Subject: Underwater vehicle for a school's training pool

We are fitting out a 5 m deep training pool for a school and need a small tethered underwater vehicle with a gripper. Pupils will drive it from the poolside, fetching rope loops, cords and plastic pipes. We need one vehicle a year.

It must work at 5 m in chlorinated water up to 30 °C, sealed to IP68, and swim ahead at 0.4 m/s. The gripper must hold 20 mm pipe and thin cord, open to at least 30 mm, and carry 3 N weighed in water (about 0.3 kg). The driver must see the way ahead and the object in the jaws at the same time. Ready to dive, without its tether, it must stay within 600 mm long, 500 mm wide and 400 mm high, and under 7 kg, so that one person can carry it.

The poolside box and tether already exist. The box gives four reversible 12 V DC channels of 5 A each, a 12 V auxiliary feed with a servo pulse, and one analogue video input with its own supply. The tether is 15 m long and 20 mm thick, and nearly weightless in water. It holds an eight-core 18 AWG cable (9 mm), a three-core cable (6 mm), a camera cable (4 mm) and a 4 mm hauling rope. Pupils will haul the vehicle out by it, so allow for 75 N.

If the power is cut, it should rise by itself. A 12 mm test finger must not reach a propeller. Any motor must come out without breaking a bonded joint.

Please aim for 1,500 euros in materials and outside work. A small prototype workshop will build it: there is no money for moulds, and one technician does all the assembly by hand.

---

**What the pool and the tether ask for**

Five metres of water is 0.5 bar from outside. The rope brings 75 N, and the jaws 3 N far ahead of everything heavy. The tether also sets the power. Thirty metres of 18 AWG there and back is about 0.63 ohm, so 5 A loses about 3 V and a motor sees about 9 V.

For speed I take the worst front I can imagine, a solid plate of 0.448 × 0.34 m. At 0.4 m/s its drag is 0.5 × 1000 × 1.1 × 0.152 × 0.4² = 13 N. Two thrusters of about 8 N each cover that, tether apart.

**A cage from stock pipe**

Two 10 mm polyethylene side plates, 450 × 300 mm, would weigh 2 × 0.45 × 0.30 × 0.010 × 950 = 2.6 kg before any windows are cut. A cage of 20 × 1.5 mm PVC pipe in moulded sockets comes to about 1.1 kg by my estimate. It lets water through and needs little more than a saw and cement, so with one vehicle a year and 1,500 euros the pipe wins. The cage is widest amidships, 214 mm between the bow posts and 337 mm at the waist, on pipe centres. All of it floods.

The hauling rope ties round the starboard stern post, not to the cables. With 75 mm between fitting centres, the post sees 75 × 75 / 4 = 1,400 N mm. On a section modulus of 375 mm³ that is 3.7 MPa, against about 50 MPa yield.

**Four channels, four motors**

Brushless thrusters would need controllers in another sealed housing, and the price aim doesn't stretch to that. Bilge pump cartridges are sealed 12 V DC motors that the box can drive directly. Each turns a 55 mm propeller at about 3,000 rpm and 0.075 N m. That is 24 W at the shaft from 45 W at the terminals.

Two motors push ahead and two lift. If the surge pair stood inboard, 76 mm apart, one motor would turn the vehicle with 8 × 0.038 = 0.3 N m. In pods 382 mm apart it gives 8 × 0.191 = 1.5 N m, and the width is still 448 mm. So the surge pair goes outboard and the lift pair stands in slotted cones in the middle.

Straight stubs from the waist would put the lift outlets right under the roof pipe. I crank each cone's arm 45 mm forward. The 59 mm outlet then spans 120 to 179 mm aft of the bow posts, between the float tube's back at 118 and the roof tee at 182. The arm twists its stub with only 5 N × 45 mm = 0.23 N m. Coped sleeves straddle the pipe crosses and set every thrust axis without a jig.

**Float high, steel low**

One continuous U-shaped float of 75 mm pipe would hold about 2.5 litres of air. A leak would cost 25 N, and the lift motors give 10 N at most. I split it into three sealed chambers, a front tube and two legs. Losing a leg costs about 8.6 N, less the 3.5 N of spare lift that remains under 5 m of tether. The lift motors run astern to rise and then give less than 10 N, so they may only just hold that, and the rope brings the vehicle up.

The legs' 2.2 mm wall buckles at about 2 × 3000 / 0.85 × (2.2 / 72.8)³ = 0.19 MPa, nearly four times the load. The printed corners between the chambers simply flood, so porous nylon needs no sealing.

Four stainless bars in the skids are the ballast, with washers on their bolts for fine trim. Bars 45 mm long would leave the vehicle 1.8 N heavy with 3 N in its jaws. At 28 mm each is 66 g lighter, which takes off 4 × 0.066 × 9.81 × (1 − 1 / 7.85) = 2.3 N in water. Thirteen of the fourteen washers sit at the stern, which levels it by my estimate. I estimate the centre of buoyancy 66 mm above the centre of gravity, which gives 5.9 × 9.81 × 0.066 = 3.8 N m per radian. A hollow bulb at the port bow offsets some of the tool's weight.

**Jaws that keep their grip**

The auxiliary feed carries a servo pulse, so the jaw motor is a waterproof servo: 1 N m for a second, then 0.35 N m held. Simple pivoting fingers would put the pads about 100 mm from the pivot. Held force would be 0.35 / (2 × 0.1) = 1.75 N, and with wet rubber at 0.5 friction two pads carry 1.75 N. That drops the 3 N load.

Parallel fingers on 24 mm cranks have a lever of 23.6 mm when shut. They press with 21 N, then hold 7.4 N, and so carry 7.4 N by friction. Sixty degrees of crank moves each finger 24 × (sin 70° − sin 10°) = 18.4 mm, so the jaws open 37 mm. The pads have a V for pipe and a flat for cord.

Two cranks with module 2 teeth on a pitch radius of 14 mm keep the fingers together. The mesh pushes with 0.5 / 0.014 = 36 N. A hub running in the gripper plate and its cover takes that side load off the servo once its play of 0.1 to 0.2 mm is used up.

**One camera for two views**

There is one video input, so one lens must see ahead and down to the pads, 70 to 84 degrees below its axis with the jaws shut. Behind a flat window in water nothing beyond about 49 degrees gets through. I use a 170 degree fisheye behind a dome centred on the lens. The camera draws out with its O-ringed cap.

**How the pieces are made**

- Pipes are sawn. Bulkheads, collars, hatches and housings are turned or milled from PVC, which solvent cement joins to the pipe.
- Pods, cones, propellers, clamps and fingers are nylon powder prints, which need no mould. Solvent cement doesn't hold nylon, so bonded seats on the frame have 0.4 mm of play for epoxy, with 2.5 mm injection holes where a ring is lined up first. The bulb is emptied of powder through its stem.
- Cranks and links are laser-cut acetal. The gripper plate and cover are laser-cut aluminium, and the holes that need accuracy are reamed.
- Motors, servo, camera, dome, connectors, glands and fittings are bought.

**Cables**

The tether's three cables end in a potted cup with six sockets on the lower stern bar. A clamp on the upper bar holds them still, behind a slack bight of 260 mm that follows the rope unloaded. The auxiliary lead enters the starboard leg, where a board makes 6 V for the servo. The leads of servo, lamp and camera pass round a float post, clear of the lift jets.

**Putting it together**

The lower ring goes up from the stern forward, with its skid hangers threaded on dry. The skids line the hangers up, and then the epoxy goes in. Middle rails with their thrusters drop onto the posts, and the upper ring onto those. Tool bar, camera, tether end and float follow.

For service, shroud and propeller come off first. A surge motor then draws out forward once its nose is unscrewed. A lift motor draws out downward once its clamp is slack.

**Check against the brief**

- Size: met. 448 mm wide, 340 mm high and about 510 mm long over the loops of lead at the stern, within 500, 400 and 600 mm.
- Mass: about 5.7 kg, or 5.9 kg with its cables, by estimate, against 7 kg; to be weighed.
- Depth and IP68: to be tested. A vacuum of 0.5 bar through the test plugs loads the float chambers as 5 m of water does. Motors, servo, camera, lamp and bulb have no test plug and must be proved under water at 0.5 bar.
- Chlorinated water at 30 °C: not shown. Chlorine attacks acetal and can pit aluminium beside stainless steel, so cranks, gripper plate and couplers need their makers' limits checked, or another material.
- 0.4 m/s: to be tested. The plate sum leaves out the tether's drag. Each metre dragged broadside adds 0.5 × 1000 × 1.2 × 0.02 × 0.4² = 1.9 N, and only 16 − 13 = 3 N is spare, so the open cage's true drag must be worked out.
- Opening: met, 37 mm against 30 mm. Grip on 3 N, cord and pipe: to be tested in water.
- View: to be tested. With the jaws shut, the pads lie inside the lens's 85 degrees, by only one degree at the back. Fully open, their last 7 mm drop out of view; to show them, the camera post must lean further than its 12 degrees.
- Hauling at 75 N: the post has ample margin; the cemented joints and the knot are to be pull-tested.
- Rising without power: to be tested, empty and with a full load. I estimate about 3.5 N of lift under 5 m of tether, so 3 N in the jaws leaves 3.5 − 3 = 0.5 N, or about half that at 30 °C, where the 6.35 litres displaced weigh 0.27 N less. That is under 1% of its weight, so trim washers come off, 0.05 N each, until it rises in the pool with 3 N in its jaws. All fourteen give only 14 × 0.05 = 0.7 N; if it still doesn't rise, steel must come off the ballast bars, and it must be levelled again. The price is that the lift motors have to hold the empty vehicle down against 3.5 N, out of 10 N at most.
- 12 mm finger: met. No opening to a propeller, in guard or intake, lets through a finger thicker than 8 mm. Openings of 11 mm would meet the brief too, but a small child's finger would pass. These also stop the 8.6 mm test finger for children of 3 to 14 (IEC 61032, probe 18). They leave a guard about 9% less open area and a lift cone's windows 26% less; that costs thrust, so the 0.4 m/s test has to be run with them.
- Motor change: met, but a surge motor's lead must be threaded through the nose before its plug is wired. The gripper's servo comes out with its potted splice and its whole lead. The starboard hatch is opened, the lead's plug pulled off the board and taken off its wires, and the lead drawn out through its gland once its ties are cut. A new servo is spliced to a new lead on the bench.
- Cost: not costed. Stock pipe, pump motors and processes without moulds serve it, but prices must be added up against 1,500 euros before release.

Two weak spots remain. A full load tips the bow down by about 3 × 0.22 / 3.8 = 0.17 rad, or 10 degrees. Driving it so has to be tried; if it fails, the bow needs more float. And the bulb stands foremost, so it meets a wall first. At 0.5 m/s I estimate 180 N on it, which puts 180 × 106 / 447 = 43 MPa in its arm. That is why the arm pipe has a 1.9 mm wall and its flooding holes face sideways, away from the bending. Against about 50 MPa yield, and less at 30 °C, that leaves little for a wrong estimate, so the bulb must still be bumped against the pool wall at 0.5 m/s. Before that, the 8 mm steel rod in its stem must change to cold-drawn bar: 180 × 63 / 50 = 227 MPa is over the 205 MPa yield of annealed 316.

design.py (build123d, millimetres) builds the pieces and their assembly, and ends with product, the parts list, where each made piece names the folder of its shop programs. Its other words: bodies: what moves as one, the first standing still; joins: how the copies of a body hold; joints: a tree, each at 0 in the pose drawn; loops: pins that close a linkage; couples: gears, screws, belts and cables; cables: drawn only; order: each copy with the way it comes from, and how far; show: about six seconds of the product at work; carries: the load of its use; yearly: how many are made in a year; spec: the ratings, loads, sizes and flows of such a product; drives: what moves each axis; tools: tool points with their payload; balances: it walks, flies, swims or balances. Part 1 of 4:

FILE: design.py
"""Tethered pipe-frame ROV with four thrusters and a servo gripper. The bow points to -y; port is +x."""
import math
from collections import defaultdict

from build123d import *


X, Y, Z, ZERO = Vector(1, 0, 0), Vector(0, 1, 0), Vector(0, 0, 1), Vector(0, 0, 0)
CUT = Mode.SUBTRACT
ON_BASE = (Align.CENTER, Align.CENTER, Align.MIN)


def sin(degrees):
    return math.sin(math.radians(degrees))


def cos(degrees):
    return math.cos(math.radians(degrees))


# ---------------------------------------------------------------- sizes
BOND, EPOXY, LEAD = 0.1, 0.4, 0.5  # play of a solvent-cemented PVC socket, and of a printed one set in epoxy; lead-in chamfer
M3_CLEAR, M4_CLEAR, M3_CORE, M4_POCKET = 3.4, 4.5, 2.5, 7.2
ST22_PILOT, ST22_CLEAR, ST29_PILOT, ST29_CLEAR = 1.7, 2.4, 2.3, 3.2  # tapping screws 2.2 and 2.9
DRILL_POINT = 118

# Metric PVC-U pipe, EN 1452, and its sockets, ISO 727
PIPE, PIPE_WALL, FITTING, SOCKET = 20, 1.5, 25, 16
STOP_90, STOP_45, STOP_22 = 11, 5, 3  # from a fitting's centre to the bottom of its socket
RING, SPIGOT = 26, PIPE + BOND - EPOXY  # printed rings that sit on the frame pipe, and printed spigots for its fittings
GLUE_PORT = 2.5  # epoxy is injected here once a ring has been lined up
SLEEVE, SLEEVE_BACK, SLEEVE_SHORT = 30, 3, 2  # the coped sleeves that clock the thrusters on their crosses
FLUTES, FLUTE_WIDTH, FLUTE_DEPTH, FLUTE_END = 16, 1.5, 0.6, 13  # the grip of the tool bar's end cap
TEE_SWEEP = 26  # radius of the swept branch of a white tee

# Cage: cut lengths, and the places of its nodes on the port side
TOE, BOW_X, LOW_Z = 22.5, 107, 53
NIPPLE, POST, QUARTER_RAIL, BOW_STUB, FLOAT_STUB, ROOF_STRUT, VENT_STUB = 2 * SOCKET, 53, 58, 44, 38, 36, 50
MID_Z = LOW_Z + POST + 2 * STOP_90
TOP_Z = MID_Z + NIPPLE + 2 * STOP_90
AFT_OUT, AFT_IN = Vector(sin(TOE), cos(TOE)), Vector(-sin(TOE), cos(TOE))
JOG = STOP_90 + NIPPLE + STOP_45
BOW = Vector(BOW_X, 0)
MID_BEND = BOW + Vector(sin(45), cos(45)) * JOG
MID = MID_BEND + Y * JOG
FORE_BEND = MID + AFT_OUT * (STOP_90 + QUARTER_RAIL + STOP_22)
WAIST = FORE_BEND + Y * (STOP_22 + NIPPLE + STOP_90)
AFT_BEND = WAIST * 2 - FORE_BEND
STERN = AFT_BEND + AFT_IN * (STOP_22 + QUARTER_RAIL + STOP_90)
STERN_BEND = STERN + Vector(-cos(TOE), -sin(TOE)) * (STOP_90 + NIPPLE + STOP_22)
INNER = BOW + Vector(-cos(TOE), sin(TOE)) * (BOW_STUB + 2 * STOP_90)
FLOAT_FOOT = INNER + AFT_OUT * (FLOAT_STUB + 2 * STOP_90)
EAVE = WAIST + Z * TOP_Z + Vector(-cos(45), 0, sin(45)) * (STOP_90 + ROOF_STRUT + STOP_45)
BOW_RAIL = int((MID - BOW).length - 2 * STOP_90)
SIDE_RAIL = round((AFT_BEND - FORE_BEND).length - 2 * STOP_22)
MID_RAIL = int(WAIST.Y - MID.Y - 2 * STOP_90)
STERN_BAR = int(2 * (STERN_BEND.X - STOP_22))
ROOF_PIPE = int(EAVE.X - STOP_45 - STOP_90)
FLOOD_HOLE = 4  # all frame pipes flood and drain
STERN_PITCH = 60  # two holes flood each stern bar; in the lower one they also take the splice cup's screws

# Skids: pipe 32 x 1.9 with 45 degree ends, and two ballast bars in each
SKID, SKID_WALL, SKID_LENGTH, SKID_X, SKID_Y = 32, 1.9, 308, 137, 55
SKID_END, SKID_STOP, SKID_SOCKET = 40, 8, 22
SKID_PIN = 8  # from the pipe's end to the screw that pins its elbow
SKID_PINS = (SKID_PIN, SKID_LENGTH - SKID_PIN)
SKID_Z = SKID_END / 2
HANGER_WIDTH, HANGER_RING, HANGER_PAD, HANGER_BOSS, HANGER_HEADROOM = 20, 38, 24, 13, 9
HANGER_RAIL_WIDTH = QUARTER_RAIL - 2 * SOCKET - 0.4  # fills the bare rail between two fittings
HANGER = MID + AFT_OUT * (STOP_90 + QUARTER_RAIL / 2)
HANGER_SPAN = 2 * (WAIST.Y - HANGER.Y)
SKID_HOLES, SKID_HOLE = (HANGER.Y - SKID_Y, HANGER.Y - SKID_Y + HANGER_SPAN), 6
# Trim: 5.94 kg displace 6.35 l, which leaves 4.0 N of lift, or 3.5 N with 5 m of tether hanging; so it rises when the power is cut, even with 3 N in its jaws.
# Its centre of buoyancy lies 66 mm above its centre of gravity. It is levelled in the pool with the trim washers, 0.05 N each and up to fifteen on a bar.
# A screw through hanger and skid goes into each bar and draws it up against the skid's roof, so nylon and PVC are only squeezed; even slack, it pins the bar.
# It is tightened to 0.5 N m, which puts 6.5 MPa under its large washer. A bolt in the bar's outer end is its handle, and carries the trim washers.
BALLAST, BALLAST_LENGTH, BALLAST_DRILL, BALLAST_TAP = 25, 28, 16, 12
BALLAST_SHIFT = 7  # from a hanger's screw to the middle of its bar, toward the nearer end of the skid
BALLAST_SCREW, BALLAST_SCREW_PITCH, BALLAST_SCREW_DRILL, BALLAST_SCREW_TAP, BALLAST_SCREW_MOUTH = 4, 0.7, 15, 12, 6  # M4
BALLAST_SCREW_CORE, BALLAST_TOP = round(BALLAST_SCREW - BALLAST_SCREW_PITCH, 1), Vector(BALLAST / 2, 0, -BALLAST_LENGTH / 2 - BALLAST_SHIFT)
BALLAST_WASHER, BALLAST_WASHER_BORE, BALLAST_WASHER_THICK = 12, 4.3, 1  # ISO 7093
TRIM_BOLT, TRIM_PITCH, TRIM_CORE, TRIM_BOLT_LENGTH, TRIM_BOLT_DEPTH = 8, 1.25, 6.8, 50, 10  # M8
TRIM_WASHER, TRIM_WASHER_BORE, TRIM_WASHER_THICK = 24, 8.4, 2  # ISO 7093
TRIM_WASHERS = {1: (1, 9), -1: (0, 4)}  # to port and to starboard, on the bow and on the stern bar

# Float: a U of pipe 75, its legs sloping aft. The front tube and each leg are sealed chambers of their own, all of cemented PVC; the nylon corners flood.
FLOAT, FLOAT_TUBE_WALL, FLOAT_LEG_WALL, FLOAT_CORNER = 75, 3.6, 2.2, 84
CORNER_SEAT, COLLAR_SEAT = 75.4, 75.3  # printed and turned sockets for pipe of 75.0 to 75.3
FLOAT_X, FLOAT_Z, FLOAT_SLOPE = 132, 297, 6.5
CORNER_WALL, CORNER_SIDE, CORNER_AFT, CORNER_SOCKET = 4, 39, 60, 20
CORNER_VENT, CORNER_DRAIN_AT = 6, 30
CORNER_ACCESS = 20  # in the port corner's outer side, in line with the front tube's test plug
CORNER_EYE, CORNER_EYE_ANGLE = 8, 15  # a flooding hole in the port corner's nose, so far outboard of dead ahead
# EN 1452 allows bores of 66.6 to 68.1 in the front tube and 69.6 to 70.9 in a leg, so the bulkheads' seats are bored beyond that.
TUBE_SEAT, LEG_SEAT, SEAT_DEPTH = 69, 71.3, 13
BULKHEAD_FLANGE, BULKHEAD_SPIGOT, BULKHEAD_SKIRT, BULKHEAD_FLOOR, TEST_FLOOR = 3, 12, 3, 5, 8
FLOAT_TUBE, FLOAT_LEG = 2 * (FLOAT_X - CORNER_SIDE + CORNER_SOCKET - BULKHEAD_FLANGE), 223
LEG_AT = CORNER_AFT - CORNER_SOCKET + BULKHEAD_FLANGE
SLITS, SLIT_PITCH, SLIT_WIDTH, SLIT_DEPTH, SLIT_ANGLE = 11, 8.2, 2, 2, 46
DIMPLE, DIMPLE_DEPTH, DIMPLE_X, DIMPLE_RISE = 4, 1.6, 58, 7  # a blind recess, to port of the slits and a little above their middle
COLLAR, COLLAR_SOCKET, COLLAR_LIP, COLLAR_BORE = 86, 28, 12, 58
HATCH_FLANGE, HATCH_SPIGOT, HATCH_PLAY = 6, 10, 0.1
HATCH_PRY, HATCH_PRY_WIDTH = 80, 2  # a groove under the rim, for a screwdriver's blade
HATCH_RING, HATCH_CORD, HATCH_GROOVE, HATCH_GROOVE_WIDTH, HATCH_GROOVE_Z = 53, 2.5, 54, 3.15, 5  # O-ring 53 x 2.5
HATCH_SCREWS, HATCH_PCD, HATCH_PILOT_DEPTH = 4, 73, 9
GLAND, GLAND_PITCH, GLAND_SPACING = 12, 1.5, 24  # M12 x 1.5
GLAND_SEAL, GLAND_SEAL_THICK, GLAND_SEAL_SET = 16, 1.2, 1  # its sealing washer, free and drawn tight
TRAY_SCREWS, TRAY_PILOT_DEPTH = (19, -3), 8
BOARD_WIDTH, BOARD_LENGTH, BOARD_THICK, BOARD_INSET, BOARD_HOLE = 46, 84, 1.6, 4, 3.2
BOARD_SETBACK, BOARD_DROP, TRAY_BOSS, TRAY_THICK, TRAY_FOOT, TRAY_RIB = 32, 8, 5, 3, 6, 6
BOARD_HOLES = [(a * (BOARD_WIDTH / 2 - BOARD_INSET), b * BOARD_LENGTH / 4) for a in (-1, 1) for b in (-1, 1)]
PLUGS = {"aux": -12, "servo": 0, "lamp": 18}  # along the board's aft edge
STRAP_AT, STRAP_WIDTH, STRAP_THICK = 51, 16, 3
CRADLE_WIDTH, CRADLE_DROP, CRADLE_RING_X, CRADLE_RING_WIDTH = 24, 47, 100, 16
TIE_WIDTH, TIE_THICK, TIE_DROP = 3.6, 1, 41.5
SADDLE_Z = TOP_Z + STOP_90 + POST - SOCKET

# Thruster, measured along the shaft from the shoulder of the motor's head
MOTOR, MOTOR_LENGTH, MOTOR_NOSE, MOTOR_HEAD, MOTOR_HEAD_LENGTH, MOTOR_BOSS = 42, 50, 58, 48, 10, 16  # bilge pump cartridge
MOTOR_LUG, MOTOR_LUG_LENGTH, MOTOR_PLAY = 6, 4, 0.3
SHAFT, SHAFT_END, SHAFT_FLAT = 3.17, 74, 1.2  # 1/8 inch shaft with a flat
COUPLER, COUPLER_AT, COUPLER_BODY, COUPLER_BORE, COUPLER_BORE_DEPTH, COUPLER_SCREW_Z = 10, 61, 20, 3.2, 14, 6
DOG, DOG_LENGTH, STUD, STUD_PITCH, STUD_LENGTH, STUD_THREAD = 7, 3, 4, 0.7, 15, 9
PROP_HUB, PROP_HUB_LENGTH, PROP_PITCH, PROP_BLADES = 14, 12, 60, 3
BLADE = [(5, 10, 2.6), (12, 14, 2.2), (19, 18, 1.9), (24, 16, 1.6), (27.2, 8, 1.4)]  # radius, chord, thickness of a 55 mm blade
PROP_AT = COUPLER_AT + COUPLER_BODY - DOG_LENGTH
SHROUD, SHROUD_BORE, SHROUD_AT, SHROUD_LENGTH = 66, 59, 70, 28
GUARD_THICK, GUARD_BAR, GUARD_SPOKES, GUARD_RINGS = 3.5, 2, 8, (6, 14.5, 23)  # no gap of a guard or intake passes a child's finger of 8.6 mm
INTAKE_RING, INTAKE_RING_BORE, INTAKE_RINGS_AT, INTAKE_RING_LENGTH = 61, 54, (52, 61), 3
TAB_WIDTH, TAB_INNER, TAB_LENGTH, TAB_ANGLES = 8, 23, 7, (90, 210, 330)
POD_X, POD_Y, POD_Z, POD, POD_SPIGOT, POD_SPIGOT_LENGTH, POD_TAPER = 191, 166, 111, 58, 54, 12, 42
JACKET, JACKET_AT, JACKET_END, JACKET_LINK, JACKET_SECTOR, JACKET_ANGLES = 51, 14, 46, 6, 40, (120, 180, 240, 300)  # cooling channels along the motor
JACKET_INLET, JACKET_INLET_ANGLES = (24, 12), (240, 300)  # two slots under the pod
NOSE, NOSE_TIP, NOSE_CROWN, NOSE_KNUCKLE, NOSE_HOLE, NOSE_SCREW_Z = 62, 38, 45, 16, 8, 7
NOSE_ROOM, NOSE_ROOM_DEPTH, NOSE_PLAY, NOSE_FLOAT = 42, 26, 0.4, 0.3
DUCT_X, DUCT_Z, DUCT_NECK, DUCT_CONE, DUCT_SLEEVE, DUCT_STUB = 38, 88, 48, (4, 52), 16, 60
DUCT_AHEAD, DUCT_ARM_ANGLE = 45, 54  # a cranked arm sets each cone so far ahead of its stub, and its jet passes between roof pipe and float tube
DUCT_Y = WAIST.Y - DUCT_AHEAD
DUCT_WINDOWS, DUCT_WINDOW, DUCT_WINDOW_Z = 10, (42, 8), 41
EAR_Y, EAR_Z, EAR_SPAN, CLAMP_SLIT, CLAMP_PLAY = 28, 7, 12, 3, 0.2

# Tool bar, camera, lamp and trim bulb
BAR_Y, BAR_Z, BAR_LONG, BAR_SHORT, BAR_END, BAR_CLAMP_WIDTH = 26, 102, 120, 52, 65, 12
CAMERA_TILT, CAMERA_POST, CAMERA_TEE, CAMERA_TEE_LENGTH, CAMERA_TEE_STOP = 12, 65, 32, 50, 14
TEE_BAND, TEE_RELIEF, TEE_EAR = 11, 1.5, 17  # the clamp behind the post
TEE_SCREW = Vector(TEE_EAR, 0, CAMERA_TEE_STOP + SOCKET - TEE_BAND / 2)
CAMERA_TUBE, CAMERA_LENGTH, CAMERA_FRONT = 25, 82, 32
CAMERA_BORE, CAMERA_BORE_DEPTH, CAMERA_SEAT = 19.4, 34, 20  # bored for the camera in front, and for the cap's O-ring behind
CAMERA_SHOULDER = CAMERA_FRONT + CAMERA_TEE_LENGTH / 2
BEZEL, BEZEL_LENGTH, BEZEL_LIP, BEZEL_OPENING, BEZEL_RING, BEZEL_STEP = 29, 12, 3, 18.3, 24, 1
DOME, DOME_WALL, DOME_FLANGE, DOME_FLANGE_THICK = 18, 1.5, 24.6, 2  # a clear dome, centred on the lens, keeps its field under water
CAP, CAP_END, CAP_SPIGOT, CAP_PLAY, CAP_STEM, CAP_GLAND_DEPTH, CAP_GLAND_TAP = 32, 8, 12, 0.1, 13, 14, 10
CAP_RING, CAP_CORD, CAP_GROOVE, CAP_GROOVE_WIDTH, CAP_GROOVE_Z = 17, 1.5, 17.6, 2, 6  # O-ring 17 x 1.5
CAP_PCD, CAP_ANGLES, CAP_PILOT_DEPTH = 26, (90, 225, 315), 10  # unevenly spaced
# Under water the dome shows the scene 25 (the jaws) to 28.5 mm before the lens, so the lens is focused at 27 mm in air and locked; the blur is then 0.1 degree at most.
MODULE, MODULE_LENGTH, LENS, LENS_BULGE, LENS_LENGTH = 19, 32, 14, 2, 6  # bullet camera with an M12 fisheye lens
LENS_BARREL, LENS_HEAD, LENS_LOCK = 12, 3, 1.5  # the lens screws in and out to focus, and has a lock ring
TAIL, TAIL_PITCH, TAIL_LENGTH, TAIL_BORE, TAIL_NUT, TAIL_GAP, TAIL_TAP = 8, 1, 20, 4.5, 4, 2, 18  # the camera's hollow stud M8 x 1
DOME_SEAT = DOME_FLANGE_THICK + BEZEL_LIP
CAP_REACH = CAMERA_LENGTH + DOME_SEAT - LENS_LENGTH - MODULE_LENGTH - TAIL_GAP - TAIL_NUT
SACHET, SACHET_LENGTH = 18.6, 24
LAMP, LAMP_DEPTH, LAMP_CORNER, LAMP_DROP, LAMP_BAR_DEPTH, WINDOW_THICK = 32, 40, 3, 3, 27, 3
LAMP_ROOM, LAMP_ROOM_DEPTH, LAMP_BOARD, LAMP_BOARD_PITCH, LAMP_BOARD_HOLE = 22, 8, 21, 14, 2.4
LAMP_RING, LAMP_CORD, LAMP_GROOVE_WIDTH, LAMP_GROOVE_DEPTH = 25, 1.5, 2, 1.15  # O-ring 25 x 1.5
LAMP_LEAD, LAMP_LEAD_AT, LAMP_WELL, LAMP_WELL_DEPTH = 4.2, (6, 0), 8, 20
LAMP_SCREW_PITCH, LAMP_PILOT_DEPTH, LAMP_OPENING, LAMP_FRAME_THICK = 25, 9, 19, 2
ARM_Z, ARM_SWING, ARM_PIPE = 16, 11, 50
ARM_WALL = 1.9  # EN 1452, PN 20: the bulb meets a wall first, and its arm takes the bump
DROP_PIPE = BAR_Z - ARM_Z - 2 * STOP_90
BULB, BULB_CENTRE, BULB_WALL, BULB_STEM, BULB_FOOT, BULB_PLUG, BULB_NECK = 57, 79, 2, 13, 28, 8, 41
BULB_PLUG_LENGTH = BULB_NECK + SOCKET - 1

# Gripper, in the plane of its plate: the cranks' pivots lie on x, the fingers point to -y
GRIP_TILT, GRIP_BAR = 30, Vector(0, -12, 32)
MODULE_M, TEETH, PRESSURE_ANGLE, BACKLASH = 2, 14, 25, 0.4
CRANK_X, IDLER_AT = MODULE_M * TEETH / 2, Vector(5.5, -20)
LINK, LINK_WIDTH, LINK_THICK, SHUT_ANGLE, JAW_RANGE = 24, 9, 6, 10, 60
JAW_BITE = 4  # the cranks turn this far past shut, to take up the play and press the pads on a thin cord
SWING = Vector(sin(SHUT_ANGLE), -cos(SHUT_ANGLE)) * LINK
KNUCKLES = (X * CRANK_X + SWING, IDLER_AT + SWING)
PIVOT, PIVOT_PLAY, BUSH_BORE, BUSH_FLANGE, BUSH_FLANGE_THICK, BUSH_END_PLAY, WASHER = 5, 0.05, 3.1, 7, 0.5, 0.4, 0.5
BUSH_LENGTH = BUSH_FLANGE_THICK + LINK_THICK + BUSH_END_PLAY
PLATE_THICK, PLATE_CHIN, HUB_BORE, HUB_PIN, HUB_RECESS_DEPTH = 5, 18, 21, 6, 2.2
HUB_PLAY, HUB_PIN_PLAY = 0.2, 0.1  # soaked, in a pool of 30 C, the acetal body outgrows its aluminium bore by 0.1 and the pin by 0.03
COVER_THICK, COVER_EARS, COUNTERSINK = 3, (6, 4.5), 6.7
MOUNT_X, MOUNT_WIDTH, MOUNT_SCREWS, MOUNT_WALL, MOUNT_REACH = -34.5, 13, (6, 17), 3.5, 24
MOUNT_RELIEF, MOUNT_TROUGH_END = 1.5, 240
MOUNT_EAR, MOUNT_EAR_SPAN, KNOB, KNOB_ARM, KNOB_STEM, KNOB_THICK = 17, 16, 30, 6, 9, 6
SERVO_WIDTH, SERVO_LENGTH, SERVO_HEIGHT, SERVO_OFFSET, SERVO_LUGS, SERVO_HOLES = 20, 40, 37, 10, 54, (10, 48)  # standard servo
SERVO_LUG_THICK, SERVO_LUG_HOLE, SERVO_TOP, SPLINE, SPLINE_TEETH, SPLINE_TOP = 2.5, 4.2, 8, 5.9, 25, 14.5
HORN, HORN_THICK, HORN_HUB, HORN_LENGTH, HORN_PCD, HORN_SCREW_HOLE = 20, 3, 9, 5.5, 14, 6.5  # 25T disc horn
SPACER, SPACER_LENGTH, HORN_FACE = 6, 18, 16.5  # the horn's face lies so far above the servo's lugs
HUB_LENGTH = PLATE_THICK + SPACER_LENGTH + BUSH_FLANGE_THICK - HORN_FACE
LUG_HOLES = [(CRANK_X + a * SERVO_HOLES[0] / 2, SERVO_OFFSET + b * SERVO_HOLES[1] / 2) for a in (-1, 1) for b in (-1, 1)]
FINGER_Z = 2 * BUSH_FLANGE_THICK + LINK_THICK
FINGER_FLAT, FINGER_FLOOR, FINGER_EYE, FINGER_WIDTH, FINGER_DEPTH, FINGER_GAP, NUT_POCKET = 9, 4, 11, 7, 14, 2, 3
HEEL, TOE_LENGTH, TOE_THICK, TOE_LIP, PAD_LENGTH, PAD_WIDTH, PAD_THICK = 93, 58, 8, 3, 38, 7.4, 6
PAD_GAP, VEE_AT, VEE_WIDTH, VEE_DEPTH, VEE_RELIEF = 0.1, 11, 15, 3.5, 1  # the pads meet before the nylon does, and their V seats a pipe

# Tether
TETHER, ROPE = 20, 4
TETHER_RIB, TETHER_GRIP, TETHER_WALL, TETHER_OFFSET, TETHER_SCREW_PITCH, TETHER_CAP_THICK = 18, 20, 3, 30, 29, 5  # two ribs bite into the rubber wrap
TETHER_ANGLE = 20  # the clamp points aft from the middle of the upper stern bar, and so far upward
BELL, BELL_ANGLE, CABLE_BEND = 25, 45, 30  # radius and sweep of the clamp's bell mouth; radius of the cables' bends from there to the cup
CLIP_X, CLIP_PITCH, CLIP_RISE, CLIP_WIDTH = -79, 8, 17, 10  # outboard of the lift thrusters' wash
LEAD_BEND, LEAD_PITCH = 15, 5  # from the clip the leads pass round the starboard float post at this radius, one above the other
SERVICE_LOOP = 22  # radius of one spare turn in the leads of servo and lamp, so that the hatch draws out with its board
MOTOR_CABLE, AUX_CABLE, MOTOR_LEAD, SMALL_LEAD, WIRE = 9, 6, 6, 4, 1.8
CUP, CUP_WALL, CUP_X, CUP_NECK, CUP_FLOOR, CUP_TOP, CUP_FILL, POTTED_LENGTH = 27, 1.5, -57, 14, 18, 44, 42, 14
CUP_CABLES = {MOTOR_CABLE: Vector(0, -4), AUX_CABLE: Vector(4.5, 4.5), SMALL_LEAD: Vector(-4, 5.5)}  # where the tether's cables stand in the potting
WRAP_CABLES = {MOTOR_CABLE: Vector(0, -3.5), AUX_CABLE: Vector(3.3, 3.6), SMALL_LEAD: Vector(-3.2, 4)}  # and where they lie in the clamp
TROUGH_LENGTH, TROUGH_WIDTH, TROUGH_HEIGHT, TROUGH_WALL, TROUGH_SIDE, FORK_WIDTH, FORK_THICK = 146, 21, 25, 2, 3, 12, 3.5
TROUGH_Y = (PIPE + CLAMP_PLAY + TROUGH_WIDTH) / 2
JACK, JACK_FLAT, JACK_FLANGE, JACK_FLANGE_THICK, JACK_TAIL, JACK_LENGTH, JACK_BORE, JACK_PITCH = 13, 5.5, 19.5, 2, 10, 10, 9.2, 24  # SP13 panel socket
PLUG, PLUG_LENGTH, PLUG_GRIP, PLUG_BEND = 18.8, 48, 18, 21  # SP13 cable plug, and the bend of its lead
JACKS = {"starboard surge": "Motor", "aux": "Aux", "camera": "Camera", "starboard lift": "Motor", "port lift": "Motor", "port surge": "Motor"}
JACK_PLACES = {name: Vector((k - (len(JACKS) - 1) / 2) * JACK_PITCH, TROUGH_Y + TROUGH_WIDTH / 2) for k, name in enumerate(JACKS)}
SPLICE, SPLICE_LENGTH, SPLICE_GRIP, SPLICE_X, SPLICE_SPREAD, WIRE_BUNDLE, WIRE_TIE_X = 13, 24, 8, -99, 3, 4, -54


# ---------------------------------------------------------------- features that many pieces share
def rod(d, start, end, way=Z, at=ZERO, mode=Mode.ADD):
    """A round boss or bore along way."""
    with BuildSketch(Plane(Vector(at) + way * start, z_dir=way)) as section:
        Circle(d / 2)
    extrude(section.sketch, amount=end - start, dir=way, mode=mode)


def turned(outline, way=Z, at=ZERO, mode=Mode.ADD):
    """An outline of (diameter, height) corners, revolved about way."""
    frame = Plane(at, z_dir=way)
    with BuildSketch(Plane(at, x_dir=frame.x_dir, z_dir=-frame.y_dir)) as section:
        Polygon(*[(d / 2, h) for d, h in outline], align=None)
    revolve(section.sketch, Axis(at, way), mode=mode)


def socket(d, bottom, mouth, way=Z, at=ZERO):
    """A blind seat with a lead-in at its mouth."""
    turned([(0, bottom), (d, bottom), (d, mouth - LEAD), (d + 2 * LEAD, mouth), (0, mouth)], way, at, CUT)


def eye(d, width, way, at=ZERO):
    """A through seat with a lead-in at both mouths."""
    a, b = width / 2, width / 2 - LEAD
    turned([(0, -a), (d + 2 * LEAD, -a), (d, -b), (d, b), (d + 2 * LEAD, a), (0, a)], way, at, CUT)


def point_of(d):
    return d / 2 / math.tan(math.radians(DRILL_POINT / 2))


def drilled(d, depth, way, at):
    """A blind hole that ends in the drill's point."""
    turned([(0, -1), (d, -1), (d, depth), (0, depth + point_of(d))], way, at, CUT)


def hexagon(flats, start, end, way=Z, at=ZERO, across=X):
    """A pocket for a nut or a bolt's head, its corners toward across."""
    with BuildSketch(Plane(Vector(at) + way * start, x_dir=across, z_dir=way)) as section:
        RegularPolygon(flats / 2, 6, major_radius=False)
    extrude(section.sketch, amount=end - start, dir=way, mode=CUT)


def radial(angle):
    return Vector(cos(angle), sin(angle))


def wedge(first, last, reach):
    """Keeps of a sketch what lies between two angles."""
    Polygon((0, 0), *[radial(first + (last - first) * k / 4) * reach for k in range(5)], align=None, mode=Mode.INTERSECT)


def cross_sleeve(mouth, at, run):
    """Slips along x over a branch of a cross. Its coped end straddles the cross's run, and so sets the thrust parallel or square to the rail."""
    centre = mouth + SOCKET + STOP_90
    rod(SLEEVE, mouth - SLEEVE_BACK, centre - SLEEVE_SHORT, X, at)
    socket(FITTING + EPOXY, mouth, centre - SLEEVE_SHORT, X, at)
    rod(FITTING + CLAMP_PLAY, -SLEEVE, SLEEVE, run, at + X * centre, CUT)


def pipe(length, d=PIPE, wall=PIPE_WALL, holes=(), hole=0, through=False):
    with BuildPart() as part:
        with BuildSketch():
            Circle(d / 2)
            Circle(d / 2 - wall, mode=CUT)
        extrude(amount=length)
        for z in holes:
            rod(hole, -d * through, d, X, Z * z, CUT)
    return part.part


def fitting(ways):
    """A moulded fitting with a socket toward each of ways, all at right angles."""
    straight = -X in ways
    with BuildPart() as part:
        for size, end, mode in ((FITTING, STOP_90 + SOCKET, Mode.ADD), (PIPE - 2 * PIPE_WALL, STOP_90, CUT)):
            if not straight:
                Sphere(size / 2, rotation=(90, 0, 0), mode=mode)
            for way in ways:
                if way != -X:
                    rod(size, -end * (straight and way == X), end, way, mode=mode)
        for way in ways:
            socket(PIPE + BOND, STOP_90, STOP_90 + SOCKET, way)
    return part.part


def swept_elbow(angle, stop, d=PIPE, outer=FITTING, depth=SOCKET, wall=PIPE_WALL):
    """A moulded elbow with one socket along x, which turns the pipe by angle."""
    ways = (X, Vector(-cos(angle), 0, sin(angle)))
    with BuildPart() as part:
        with BuildLine():
            FilletPolyline(ways[0] * (stop + depth), ZERO, ways[1] * (stop + depth), radius=outer / 2 + 1)
        with BuildSketch(Plane.YZ.offset(stop + depth)):
            Circle(outer / 2)
            Circle(d / 2 - wall, mode=CUT)
        sweep()
        for way in ways:
            socket(d + BOND, stop, stop + depth, way)
    return part.part


def band(d, half, drop, width, thick, head):
    """A strap drawn tight round a tube of diameter d and under a bar that lies drop below its axis."""
    touch = math.degrees(math.acos(d / 2 / math.hypot(half, drop)) - math.atan2(drop, half))
    end = radial(touch) * d / 2
    with BuildPart() as part:
        with BuildSketch() as loop:
            with BuildLine():
                ThreePointArc(end, (0, d / 2), (-end.X, end.Y))
                Polyline((-end.X, end.Y), (-half, -drop), (half, -drop), end)
            inside = make_face()
            offset(amount=thick)
            with Locations(Rot(Z=head) * Pos(d / 2 + thick + 1, 0)):
                Rectangle(3, 7)
            add(inside, mode=CUT)
        extrude(amount=width / 2, both=True)
    return part.part


# ---------------------------------------------------------------- cage
def make_nipple():
    return pipe(NIPPLE)


def make_post():
    return pipe(POST)


def make_bow_rail():
    return pipe(BOW_RAIL)


def make_quarter_rail():
    return pipe(QUARTER_RAIL)


def make_side_rail():
    return pipe(SIDE_RAIL)


def make_mid_rail():
    return pipe(MID_RAIL)


STERN_HOLES = ((STERN_BAR - STERN_PITCH) / 2, (STERN_BAR + STERN_PITCH) / 2)


def make_stern_bar():
    return pipe(STERN_BAR, holes=STERN_HOLES, hole=M4_CLEAR, through=True)


def make_bow_stub():
    return pipe(BOW_STUB)


def make_float_stub():
    return pipe(FLOAT_STUB)


def make_roof_strut():
    return pipe(ROOF_STRUT)


def make_roof_pipe():
    return pipe(ROOF_PIPE)


def make_vent_stub():
    return pipe(VENT_STUB)


def make_duct_stub():
    return pipe(DUCT_STUB)


def make_tee():
    return fitting([X, -X, Z])


def make_white_tee():
    """A tee whose branch sweeps into the run on one side."""
    end = STOP_90 + SOCKET
    with BuildPart() as part:
        with BuildSketch(Plane.XY.offset(TEE_SWEEP)):
            Circle(FITTING / 2 - 0.5)
        revolve(axis=Axis((TEE_SWEEP, 0, TEE_SWEEP), -Y), revolution_arc=90)
        for size, mode in ((FITTING, Mode.ADD), (PIPE - 2 * PIPE_WALL, CUT)):
            rod(size, -end, end, X, mode=mode)
            rod(size, 0, end, mode=mode)
        for way in (X, -X, Z):
            socket(PIPE + BOND, STOP_90, end, way)
    return part.part


def make_cross():
    return fitting([X, -X, Z, -Z])


def make_corner_elbow():
    return fitting([X, Z, Y])


def make_elbow_90():
    return fitting([X, Z])


def make_elbow_45():
    return swept_elbow(45, STOP_45)


def make_elbow_22():
    return swept_elbow(TOE, STOP_22)


def make_end_cap():
    with BuildPart() as part:
        rod(FITTING, -2.5, SOCKET)
        fillet(part.edges().sort_by(Axis.Z)[0], 2)
        with PolarLocations(FITTING / 2, FLUTES):
            Box(2 * FLUTE_DEPTH, FLUTE_WIDTH, 2 * FLUTE_END, mode=CUT)
        socket(PIPE + BOND, 0, SOCKET)
    return part.part


# ---------------------------------------------------------------- skids
def make_skid():
    """The ballast screws pass its top, which is +x; the pin holes go right through, so that it fits either side."""
    with BuildPart() as part:
        add(pipe(SKID_LENGTH, SKID, SKID_WALL, SKID_HOLES, SKID_HOLE))
        for z in SKID_PINS:
            rod(ST29_PILOT, -SKID, SKID, Y, Z * z, CUT)
    return part.part


def make_skid_end():
    """Pushed on, and drilled through the pipe's pilot hole for its pin; it comes off to trim the ballast."""
    with BuildPart() as part:
        add(swept_elbow(45, SKID_STOP, SKID, SKID_END, SKID_SOCKET, SKID_WALL))
        rod(ST29_PILOT, 0, SKID_END, Z, X * (SKID_STOP + SKID_PIN), CUT)
    return part.part


def make_ballast_bar():
    """Tapped at one end for its handle, and from above, which is +x, for the screw that holds it; a countersink leads that screw in."""
    with BuildPart() as part:
        rod(BALLAST, -BALLAST_LENGTH, 0)
        chamfer(part.edges().filter_by(GeomType.CIRCLE), 1)
        drilled(TRIM_CORE, BALLAST_DRILL, -Z, ZERO)
        rod(TRIM_BOLT, -BALLAST_TAP, 0, mode=CUT)
        drilled(BALLAST_SCREW_CORE, BALLAST_SCREW_DRILL, -X, BALLAST_TOP)
        turned([(0, 0), (BALLAST_SCREW_MOUTH, 0), (BALLAST_SCREW, (BALLAST_SCREW_MOUTH - BALLAST_SCREW) / 2), (BALLAST_SCREW, BALLAST_SCREW_TAP),
                (0, BALLAST_SCREW_TAP)], -X, BALLAST_TOP, CUT)
    return part.part


def skid_hanger(mirrored):
    """One ring on the slanting rail and one round the skid, with a solid boss that the ballast screw's washer bears on."""
    rail = Vector(HANGER.X - SKID_X, 0, LOW_Z - SKID_Z)
    with BuildPart() as part:
        rod(HANGER_RING, -HANGER_WIDTH / 2, HANGER_WIDTH / 2, Y)
        rod(RING, -HANGER_RAIL_WIDTH / 2, HANGER_RAIL_WIDTH / 2, AFT_OUT, rail)
        with BuildSketch(Plane.XZ):
            SlotCenterPoint((rail.X / 2, rail.Z / 2), (rail.X, rail.Z), 18)
        extrude(amount=5, both=True)
        rod(HANGER_BOSS, 0, HANGER_PAD)
        eye(SKID + EPOXY, HANGER_WIDTH, Y)
        eye(PIPE + EPOXY, HANGER_RAIL_WIDTH, AFT_OUT, rail)
        rod(M4_CLEAR, 0, HANGER_PAD, mode=CUT)
        turned([(0, HANGER_PAD), (HANGER_BOSS, HANGER_PAD), (HANGER_BOSS, HANGER_PAD + BALLAST_WASHER_THICK), (HANGER_HEADROOM, rail.Z), (0, rail.Z)], mode=CUT)
        rod(GLUE_PORT, 0, RING, Z, rail, CUT)
        rod(GLUE_PORT, 0, HANGER_RING, -X, mode=CUT)
        if mirrored:
            mirror(about=Plane.XZ, mode=Mode.REPLACE)
    return part.part


def make_skid_hanger_a():
    return skid_hanger(False)


def make_skid_hanger_b():
    return skid_hanger(True)


# ---------------------------------------------------------------- float
SLIT_PLACES = [FLOAT_TUBE / 2 + (k - (SLITS - 1) / 2) * SLIT_PITCH for k in range(SLITS)]


def make_float_tube():
    with BuildPart() as part:
        add(pipe(FLOAT_TUBE, FLOAT, FLOAT_TUBE_WALL))
        socket(TUBE_SEAT, -SEAT_DEPTH, 0, -Z)
        socket(TUBE_SEAT, FLOAT_TUBE - SEAT_DEPTH, FLOAT_TUBE)
        with Locations(*[(FLOAT / 2, 0, z) for z in SLIT_PLACES]):
            Box(2 * SLIT_DEPTH, FLOAT, SLIT_WIDTH, mode=CUT)
        rod(DIMPLE, FLOAT / 2 - DIMPLE_DEPTH, FLOAT, X, (0, -DIMPLE_RISE, FLOAT_TUBE / 2 + DIMPLE_X), CUT)
    return part.part


def make_float_leg():
    """Bored for its bulkhead at the front end; the collar fits its outside."""
    with BuildPart() as part:
        add(pipe(FLOAT_LEG, FLOAT, FLOAT_LEG_WALL))
        socket(LEG_SEAT, -SEAT_DEPTH, 0, -Z)
    return part.part


def bulkhead(seat, floor, port=0):
    """A flanged cup, cemented into that bored seat of a float pipe; the water presses its flange home."""
    spigot = seat - BOND
    with BuildPart() as part:
        turned([(0, -BULKHEAD_FLANGE), (FLOAT - 2 * LEAD, -BULKHEAD_FLANGE), (FLOAT, LEAD - BULKHEAD_FLANGE), (FLOAT, 0), (spigot, 0), (spigot, BULKHEAD_SPIGOT - LEAD),
                (spigot - 2 * LEAD, BULKHEAD_SPIGOT), (0, BULKHEAD_SPIGOT)])
        rod(seat - 2 * BULKHEAD_SKIRT, floor - BULKHEAD_FLANGE, BULKHEAD_SPIGOT, mode=CUT)
        if port:
            Hole(port / 2)
    return part.part


def make_tube_bulkhead():
    return bulkhead(TUBE_SEAT, BULKHEAD_FLOOR)


def make_test_bulkhead():
    """Takes the front tube's test plug. The cement airs off through that hole, and the tube is tried there before the corners go on, and before a dive."""
    return bulkhead(TUBE_SEAT, TEST_FLOOR, GLAND)


def make_leg_bulkhead():
    return bulkhead(LEG_SEAT, BULKHEAD_FLOOR)


def float_corner(access):
    """A round-nosed elbow: the front tube enters along x, the leg along y. It floods and drains through holes above and below."""
    side_stop, aft_stop = CORNER_SIDE - CORNER_SOCKET, CORNER_AFT - CORNER_SOCKET
    with BuildPart() as part:
        with BuildSketch(Plane.YZ):
            Circle(FLOAT_CORNER / 2)
            Rectangle(CORNER_AFT, FLOAT_CORNER, align=(Align.MIN, Align.CENTER))
            split(bisect_by=Plane.XZ)
        revolve(axis=Axis.Y)
        rod(FLOAT_CORNER - 3, 0, CORNER_SIDE, X)
        Sphere(FLOAT_CORNER / 2 - CORNER_WALL, rotation=(0, 90, 0), mode=CUT)
        rod(FLOAT - 2 * FLOAT_TUBE_WALL, 0, side_stop, X, mode=CUT)
        with BuildSketch(Plane.XZ):
            Circle(FLOAT / 2 - FLOAT_LEG_WALL)
            with Locations((side_stop - 2, 0)):
                Rectangle(FLOAT, FLOAT, align=(Align.MIN, Align.CENTER), mode=CUT)
        extrude(amount=-aft_stop, mode=CUT)
        socket(CORNER_SEAT, side_stop, CORNER_SIDE, X)
        rod(CORNER_SEAT + 2 * LEAD, CORNER_SIDE, FLOAT_CORNER, X, mode=CUT)
        socket(CORNER_SEAT, aft_stop, CORNER_AFT, Y)
        for y in (0, CORNER_DRAIN_AT):
            rod(CORNER_VENT, -FLOAT_CORNER, FLOAT_CORNER, at=Y * y, mode=CUT)
        if access:
            rod(CORNER_ACCESS, 0, FLOAT_CORNER, -X, mode=CUT)
            rod(CORNER_EYE, 0, FLOAT_CORNER, radial(270 - CORNER_EYE_ANGLE), mode=CUT)
    return part.part


def make_float_corner():
    return float_corner(False)


def make_access_corner():
    return float_corner(True)


HATCH_HOLES = [radial(360 * k / HATCH_SCREWS) * HATCH_PCD / 2 for k in range(HATCH_SCREWS)]
GLAND_HOLES = [Vector(a, b) * GLAND_SPACING / 2 for b in (1, -1) for a in (-1, 1)]


def make_float_collar():
    """Cemented on a leg's end; z = 0 is the face that the hatch bears on."""
    back, seat = -COLLAR_LIP - COLLAR_SOCKET, COLLAR_SEAT
    with BuildPart() as part:
        turned([(COLLAR_BORE + 2, 0), (COLLAR - 2 * LEAD, 0), (COLLAR, -LEAD), (COLLAR, back + 1), (COLLAR - 2, back), (seat + 2 * LEAD, back),
                (seat, back + LEAD), (seat, -COLLAR_LIP), (COLLAR_BORE, -COLLAR_LIP), (COLLAR_BORE, -2)])
        for at in HATCH_HOLES:
            drilled(ST29_PILOT, HATCH_PILOT_DEPTH, -Z, at)
    return part.part


def hatch(wired):
    """Each hatch has one hole for a test plug: the leg is tried there with a vacuum pump before a dive, and vented before it is opened."""
    spigot, near, far = COLLAR_BORE - HATCH_PLAY, -HATCH_GROOVE_Z + HATCH_GROOVE_WIDTH / 2, -HATCH_GROOVE_Z - HATCH_GROOVE_WIDTH / 2
    with BuildPart() as part:
        turned([(0, HATCH_FLANGE), (COLLAR - 2, HATCH_FLANGE), (COLLAR, HATCH_FLANGE - 1), (COLLAR, HATCH_PRY_WIDTH), (HATCH_PRY, HATCH_PRY_WIDTH), (HATCH_PRY, 0),
                (spigot, 0), (spigot, near), (HATCH_GROOVE, near), (HATCH_GROOVE, far), (spigot, far), (spigot, 1 - HATCH_SPIGOT), (spigot - 2, -HATCH_SPIGOT), (0, -HATCH_SPIGOT)])
        with Locations(*HATCH_HOLES):
            Hole(ST29_CLEAR / 2)
        with Locations(*(GLAND_HOLES if wired else [ZERO])):
            Hole(GLAND / 2)
        if wired:
            for y in TRAY_SCREWS:
                drilled(ST29_PILOT, TRAY_PILOT_DEPTH, Z, (0, y, -HATCH_SPIGOT))
    return part.part


def make_gland_hatch():
    return hatch(True)


def make_blank_hatch():
    return hatch(False)


def make_board_tray():
    """Stands on the hatch's inner face at z = 0 and reaches into the leg; the board lies on four bosses."""
    top = -BOARD_DROP - TRAY_BOSS
    middle = -BOARD_SETBACK - BOARD_LENGTH / 2
    with BuildPart() as part:
        with BuildSketch():
            SlotOverall(52, 11, rotation=90)
            with Locations(*[(0, y) for y in TRAY_SCREWS]):
                Circle(ST29_CLEAR / 2, mode=CUT)
        extrude(amount=-TRAY_FOOT)
        with BuildSketch(Plane.XZ.offset(-top)):
            with Locations((0, middle)):
                RectangleRounded(BOARD_WIDTH, BOARD_LENGTH, BOARD_INSET)
                with GridLocations(18, 38, 2, 2):
                    RectangleRounded(10, 30, 3, mode=CUT)
        extrude(amount=TRAY_THICK)
        with BuildSketch(Plane.YZ):
            Polygon((top, 0), (-24, 0), (-24, -BOARD_SETBACK), (top - 1, middle - 30), (top, middle - 30), align=None)
        extrude(amount=TRAY_RIB / 2, both=True)
        for x, z in BOARD_HOLES:
            rod(7, top, -BOARD_DROP, Y, (x, 0, middle + z))
            rod(ST29_PILOT, top - TRAY_THICK, -BOARD_DROP, Y, (x, 0, middle + z), CUT)
    return part.part


def make_power_board():
    with BuildPart() as part:
        with BuildSketch():
            Rectangle(BOARD_WIDTH, BOARD_LENGTH)
            with Locations(*BOARD_HOLES):
                Circle(BOARD_HOLE / 2, mode=CUT)
        extrude(amount=BOARD_THICK)
    return part.part


def make_float_saddle():
    """Caps a float post; the front tube lies in its hollow, and a cable tie runs through its tunnel, which also vents the post."""
    axis = FLOAT_Z - SADDLE_Z
    with BuildPart() as part:
        rod(RING, 0, axis)
        rod(FLOAT, -RING, RING, X, Z * axis, CUT)
        with Locations((0, 0, axis - TIE_DROP - 1)):
            Box(TIE_WIDTH + 1.4, 2 * RING, 2, mode=CUT)
        socket(PIPE + EPOXY, -SOCKET, 0, -Z)
        rod(FLOOD_HOLE, 0, axis - TIE_DROP - 1, mode=CUT)
    return part.part


def make_float_tie():
    return band(FLOAT, RING / 2, TIE_DROP, TIE_WIDTH, TIE_THICK, 0)


def leg_frame(side):
    """At the centre of a float corner: x to port, y aft along the leg."""
    return Pos(side * FLOAT_X, FLOAT_FOOT.Y, FLOAT_Z) * Rot(X=-FLOAT_SLOPE)


def float_cradle(mirrored):
    """Sits on the roof pipe and reaches forward under the leg, where the strap takes its tongue."""
    roof = (leg_frame(1).inverse() * Pos(CRADLE_RING_X, EAVE.Y, EAVE.Z)).position
    inner, outer, tip = roof.X - CRADLE_RING_WIDTH / 2, roof.X + CRADLE_RING_WIDTH / 2, STRAP_AT - STRAP_WIDTH / 2 - 3
    with BuildPart() as part:
        with BuildSketch(Plane.XZ.offset(-tip)):
            with Locations((0, -CRADLE_DROP)):
                Rectangle(CRADLE_WIDTH, 16, align=(Align.CENTER, Align.MIN))
        extrude(amount=tip - roof.Y - 9)
        with BuildSketch(Plane.XZ.offset(-roof.Y)):
            Polygon((inner, roof.Z), (outer, roof.Z), (outer, -CRADLE_DROP - 3), (0, -CRADLE_DROP), (0, -28), (outer, -28), (inner, -CRADLE_DROP), align=None)
        extrude(amount=9, both=True)
        rod(RING, -CRADLE_RING_WIDTH / 2, CRADLE_RING_WIDTH / 2, X, roof)
        eye(PIPE + EPOXY, CRADLE_RING_WIDTH, X, roof)
        rod(FLOAT, 0, FLOAT_LEG, Y, mode=CUT)
        rod(FLOAT_CORNER, 0, CORNER_AFT + 1, Y, mode=CUT)
        if mirrored:
            mirror(about=Plane.YZ, mode=Mode.REPLACE)
    return part.part


def make_port_cradle():
    return float_cradle(False)


def make_starboard_cradle():
    return float_cradle(True)


def make_float_strap():
    return band(FLOAT_CORNER, CRADLE_WIDTH / 2, CRADLE_DROP, STRAP_WIDTH, STRAP_THICK, 90)

# ---------------------------------------------------------------- thrusters
def make_motor_case():
    """The cartridge's case, with its can, magnets, two bushes and lip seal."""
    with BuildPart() as part:
        turned([(0, -MOTOR_BOSS), (12, -MOTOR_BOSS), (14, -MOTOR_HEAD_LENGTH), (MOTOR_HEAD, -MOTOR_HEAD_LENGTH), (MOTOR_HEAD, 0), (MOTOR, 0),
                (MOTOR, MOTOR_LENGTH - 3), (MOTOR - 6, MOTOR_LENGTH + 2), (18, MOTOR_NOSE), (0, MOTOR_NOSE)])
        Box(MOTOR_HEAD - 1, MOTOR_LUG, MOTOR_LUG_LENGTH, align=ON_BASE)
        turned([(0, -7), (SHAFT + 0.05, -7), (SHAFT + 0.05, -1), (30, -1), (30, 11), (24, 11), (24, 41), (30, 41), (30, 47), (SHAFT + 0.05, 47),
                (SHAFT + 0.05, MOTOR_NOSE), (0, MOTOR_NOSE)], mode=CUT)
    return part.part


def make_motor_rotor():
    """Shaft, commutator and armature."""
    with BuildPart() as part:
        turned([(0, -6), (SHAFT, -6), (SHAFT, -0.8), (8, -0.8), (8, 8), (19, 9), (19, 13), (23, 13), (23, 39), (19, 39), (19, 43), (6, 44), (6, 46.8),
                (SHAFT, 46.8), (SHAFT, SHAFT_END), (0, SHAFT_END)])
        with Locations((SHAFT_FLAT + 1, 0, COUPLER_AT + 1)):
            Box(2, SHAFT, SHAFT_END, align=ON_BASE, mode=CUT)
    return part.part


def make_coupler():
    """Bored for the motor's shaft; two flats drive the propeller, and an M4 stud takes its nut."""
    tip = COUPLER_BODY + STUD_LENGTH
    with BuildPart() as part:
        turned([(0, 0), (COUPLER - 2 * LEAD, 0), (COUPLER, LEAD), (COUPLER, COUPLER_BODY), (STUD, COUPLER_BODY), (STUD, tip - LEAD), (STUD - 2 * LEAD, tip), (0, tip)])
        drilled(COUPLER_BORE - 0.2, COUPLER_BORE_DEPTH + 1, Z, ZERO)
        rod(COUPLER_BORE, 0, COUPLER_BORE_DEPTH, mode=CUT)
        rod(3, 0, COUPLER, X, Z * COUPLER_SCREW_Z, CUT)
        with Locations(*[(0, side * (DOG + COUPLER) / 2, COUPLER_BODY - DOG_LENGTH) for side in (-1, 1)]):
            Box(2 * COUPLER, COUPLER, DOG_LENGTH, align=ON_BASE, mode=CUT)
    return part.part


def propeller(mirrored):
    with BuildPart() as blade:
        for radius, chord, thick in BLADE:
            with BuildSketch(Plane.YZ.offset(radius)):
                with Locations((0, PROP_HUB_LENGTH / 2)):
                    SlotOverall(chord, thick, rotation=math.degrees(math.atan(PROP_PITCH / (2 * math.pi * radius))))
        loft()
    with BuildPart() as part:
        rod(PROP_HUB, 0, PROP_HUB_LENGTH)
        with PolarLocations(0, PROP_BLADES):
            add(blade.part)
        rod(STUD + 0.3, 0, PROP_HUB_LENGTH, mode=CUT)
        with BuildSketch():
            Circle(COUPLER / 2 + 0.15)
            Rectangle(PROP_HUB, DOG + 0.3, mode=Mode.INTERSECT)
        extrude(amount=DOG_LENGTH, mode=CUT)
        if mirrored:
            mirror(about=Plane.XZ, mode=Mode.REPLACE)
    return part.part


def make_right_propeller():
    return propeller(False)


def make_left_propeller():
    return propeller(True)


def make_shroud():
    """A ring round the propeller, with a finger guard across its outlet."""
    with BuildPart() as part:
        with BuildSketch():
            Circle(SHROUD / 2)
            Circle(SHROUD_BORE / 2, mode=CUT)
        extrude(amount=SHROUD_LENGTH)
        fillet(part.edges().filter_by(GeomType.CIRCLE).group_by(SortBy.RADIUS)[-1], 1)
        with BuildSketch(Plane.XY.offset(SHROUD_LENGTH)):
            for radius in reversed(GUARD_RINGS):
                Circle(radius)
                Circle(radius - GUARD_BAR, mode=CUT)
            with PolarLocations(GUARD_RINGS[0] - 1, GUARD_SPOKES):
                Rectangle(SHROUD_BORE / 2 - GUARD_RINGS[0] + 2, GUARD_BAR, align=(Align.MIN, Align.CENTER))
        extrude(amount=-GUARD_THICK)
        for angle in TAB_ANGLES:
            rod(ST22_CLEAR, 0, SHROUD, radial(angle), Z * TAB_LENGTH / 2, CUT)
    return part.part


def shroud_tabs(outline):
    """Three struts of that (diameter, height) outline, each ending in a tab that a shroud is screwed to."""
    end, seat = SHROUD_AT + TAB_LENGTH, SHROUD_BORE - 0.3
    with BuildPart() as tabs:
        turned([*outline, (SHROUD - 2, SHROUD_AT), (seat, SHROUD_AT), (seat, end - LEAD), (seat - 2 * LEAD, end), (2 * TAB_INNER, end), (2 * TAB_INNER, SHROUD_AT - 2)])
        with BuildSketch():
            with Locations(*[Rot(Z=angle) for angle in TAB_ANGLES]):
                Rectangle(SHROUD, TAB_WIDTH, align=(Align.MIN, Align.CENTER))
        extrude(amount=end, mode=Mode.INTERSECT)
        for angle in TAB_ANGLES:
            rod(ST22_PILOT, 0, SHROUD, radial(angle), Z * (SHROUD_AT + TAB_LENGTH / 2), CUT)
    add(tabs.part)


def motor_seat(length):
    """The bore for the cartridge, with two notches for its lugs."""
    socket(MOTOR + MOTOR_PLAY, -length, 0, -Z)
    Box(MOTOR_HEAD + 2, MOTOR_LUG + MOTOR_PLAY, MOTOR_LUG_LENGTH + MOTOR_PLAY, align=ON_BASE, mode=CUT)


def pod(mirrored):
    """Holds a side motor; its spigot is bonded into the cross on the middle rail. The propeller draws water in below it and along the motor's barrel."""
    arm, face = Vector(0, MID_Z - POD_Z, WAIST.Y - POD_Y), POD_X - MID.X - STOP_90 - SOCKET
    with BuildPart() as part:
        turned([(0, 0), (POD_SPIGOT - 2 * LEAD, 0), (POD_SPIGOT, LEAD), (POD_SPIGOT, POD_SPIGOT_LENGTH + LEAD), (POD, POD_SPIGOT_LENGTH + LEAD), (POD, POD_TAPER),
                (MOTOR + 5, MOTOR_LENGTH + 2), (0, MOTOR_LENGTH + 2)])
        half = JACKET_SECTOR / 2
        channels = [(JACKET, JACKET_ANGLES[0], JACKET_ANGLES[-1], JACKET_AT, JACKET_LINK)]
        channels += [(d, angle, angle, z, MOTOR_LENGTH) for angle in JACKET_ANGLES for d, z in ((JACKET, JACKET_AT), (POD, JACKET_END))]
        for d, first, last, z, length in channels:
            with BuildSketch(Plane.XY.offset(z)):
                Circle(d / 2)
                wedge(first - half, last + half, POD)
            extrude(amount=length, mode=CUT)
        for angle in JACKET_INLET_ANGLES:
            with BuildSketch(Plane(Z * (JACKET_AT + 1 + JACKET_INLET[0] / 2), x_dir=Z, z_dir=radial(angle))):
                SlotOverall(*JACKET_INLET)
            extrude(amount=POD, mode=CUT)
        shroud_tabs([(MOTOR + 3, POD_TAPER - 4), (POD - 1, POD_TAPER - 4)])
        for z in INTAKE_RINGS_AT:
            with BuildSketch(Plane.XY.offset(z)):
                Circle(INTAKE_RING / 2)
                Circle(INTAKE_RING_BORE / 2, mode=CUT)
            extrude(amount=INTAKE_RING_LENGTH)
        rod(SLEEVE, 0, face, X, arm)
        cross_sleeve(face, arm, Z)
        turned([(0, face), (SPIGOT, face), (SPIGOT, face + SOCKET - 2), (PIPE - 2, face + SOCKET - 1), (0, face + SOCKET - 1)], X, arm)
        motor_seat(SHROUD_AT)
        rod(ST22_PILOT, -POD, POD, Y, Z * NOSE_SCREW_Z, CUT)
        if mirrored:
            mirror(about=Plane.YZ, mode=Mode.REPLACE)
    return part.part


def make_port_pod():
    return pod(False)


def make_starboard_pod():
    return pod(True)


NOSE_BLEND = math.degrees(math.asin((NOSE / 2 - NOSE_KNUCKLE) / (NOSE_CROWN - NOSE_KNUCKLE)))
NOSE_DOME = NOSE_CROWN - (NOSE_CROWN - NOSE_KNUCKLE) * cos(NOSE_BLEND)


def make_pod_nose():
    """Slips over the pod's spigot and shuts the motor's head in; the lead enters at its tip."""
    blend = (NOSE_CROWN * sin(NOSE_BLEND), NOSE_CROWN * (1 - cos(NOSE_BLEND)) - NOSE_TIP)
    seat, head = POD_SPIGOT + NOSE_PLAY, MOTOR_HEAD + 1
    with BuildPart() as part:
        with BuildSketch(Plane.XZ):
            with BuildLine():
                RadiusArc((0, -NOSE_TIP), blend, -NOSE_CROWN)
                RadiusArc(blend, (NOSE / 2, NOSE_DOME - NOSE_TIP), -NOSE_KNUCKLE)
                Polyline((NOSE / 2, NOSE_DOME - NOSE_TIP), (NOSE / 2, POD_SPIGOT_LENGTH), (0, POD_SPIGOT_LENGTH), (0, -NOSE_TIP))
            make_face()
        revolve(axis=Axis.Z)
        socket(seat, -LEAD, POD_SPIGOT_LENGTH)
        rod(head, -MOTOR_HEAD_LENGTH - NOSE_FLOAT, 0, mode=CUT)
        rod(NOSE_ROOM, -NOSE_ROOM_DEPTH, 0, mode=CUT)
        rod(NOSE_HOLE, -NOSE_TIP, 0, mode=CUT)
        rod(ST22_CLEAR, -NOSE, NOSE, Y, Z * NOSE_SCREW_Z, CUT)
    return part.part


def lift_duct(mirrored):
    """A slotted cone: its neck clamps a lift motor, and water passes through ten windows. Its arm springs from two ribs, and reaches aft and outboard to the stub."""
    stub, bottom = Vector(0, DUCT_AHEAD, MID_Z - DUCT_Z), MID.X - STOP_90 - DUCT_STUB - DUCT_X
    mouth, arm, reach = bottom + DUCT_STUB - SOCKET, radial(DUCT_ARM_ANGLE), DUCT_AHEAD / sin(DUCT_ARM_ANGLE)
    with BuildPart() as part:
        turned([(0, 0), (DUCT_NECK, 0), (DUCT_NECK, DUCT_CONE[0]), (SHROUD, DUCT_CONE[1]), (SHROUD, SHROUD_AT), (0, SHROUD_AT)])
        with Locations((0, EAR_Y, 0)):
            Box(EAR_SPAN, 10, 2 * EAR_Z, align=ON_BASE)
        for k in range(DUCT_WINDOWS // 2):
            with BuildSketch(Plane(Z * DUCT_WINDOW_Z, x_dir=Z, z_dir=radial(90 + 360 * k / DUCT_WINDOWS))):
                SlotOverall(*DUCT_WINDOW)
            extrude(amount=SHROUD, both=True, mode=CUT)
        rod(RING, 0, reach, arm, Z * stub.Z)
        with Locations(arm * reach + Z * stub.Z):
            Sphere(RING / 2)
        rod(RING, arm.X * reach, mouth, X, stub)
        cross_sleeve(mouth, stub, Y)
        turned([(0, DUCT_SLEEVE), (MOTOR + 4, DUCT_SLEEVE), (SHROUD_BORE, DUCT_CONE[1]), (SHROUD_BORE, SHROUD_AT), (0, SHROUD_AT)], mode=CUT)
        shroud_tabs([(SHROUD_BORE + 1, SHROUD_AT - 7), (SHROUD - 2, SHROUD_AT - 7)])
        socket(PIPE + EPOXY, bottom, mouth, X, stub)
        motor_seat(DUCT_SLEEVE)
        with Locations((0, EAR_Y, 0)):
            Box(CLAMP_SLIT, EAR_Y, DUCT_WINDOW_Z, align=ON_BASE, mode=CUT)
        rod(M3_CLEAR, -DUCT_NECK, DUCT_NECK, X, (0, EAR_Y + 1, EAR_Z), CUT)
        if mirrored:
            mirror(about=Plane.YZ, mode=Mode.REPLACE)
    return part.part


def make_lift_duct():
    return lift_duct(False)


def make_starboard_lift_duct():
    return lift_duct(True)


# ---------------------------------------------------------------- tool bar, camera, lamp and bulb
def make_long_bar():
    return pipe(BAR_LONG)


def make_short_bar():
    return pipe(BAR_SHORT)


def make_end_bar():
    return pipe(BAR_END)


CAMERA_VENT = CAMERA_POST - SOCKET - FLOOD_HOLE


def make_camera_post():
    return pipe(CAMERA_POST, holes=[CAMERA_VENT], hole=FLOOD_HOLE)


def make_drop_pipe():
    return pipe(DROP_PIPE)


def make_arm_pipe():
    """Cemented with its flooding holes to the sides, where a bump on the bulb doesn't stretch the wall."""
    return pipe(ARM_PIPE, wall=ARM_WALL, holes=[ARM_PIPE / 2], hole=FLOOD_HOLE, through=True)


POST_RING = POST - 2 * SOCKET - 1  # a ring on what shows of a post between its fittings
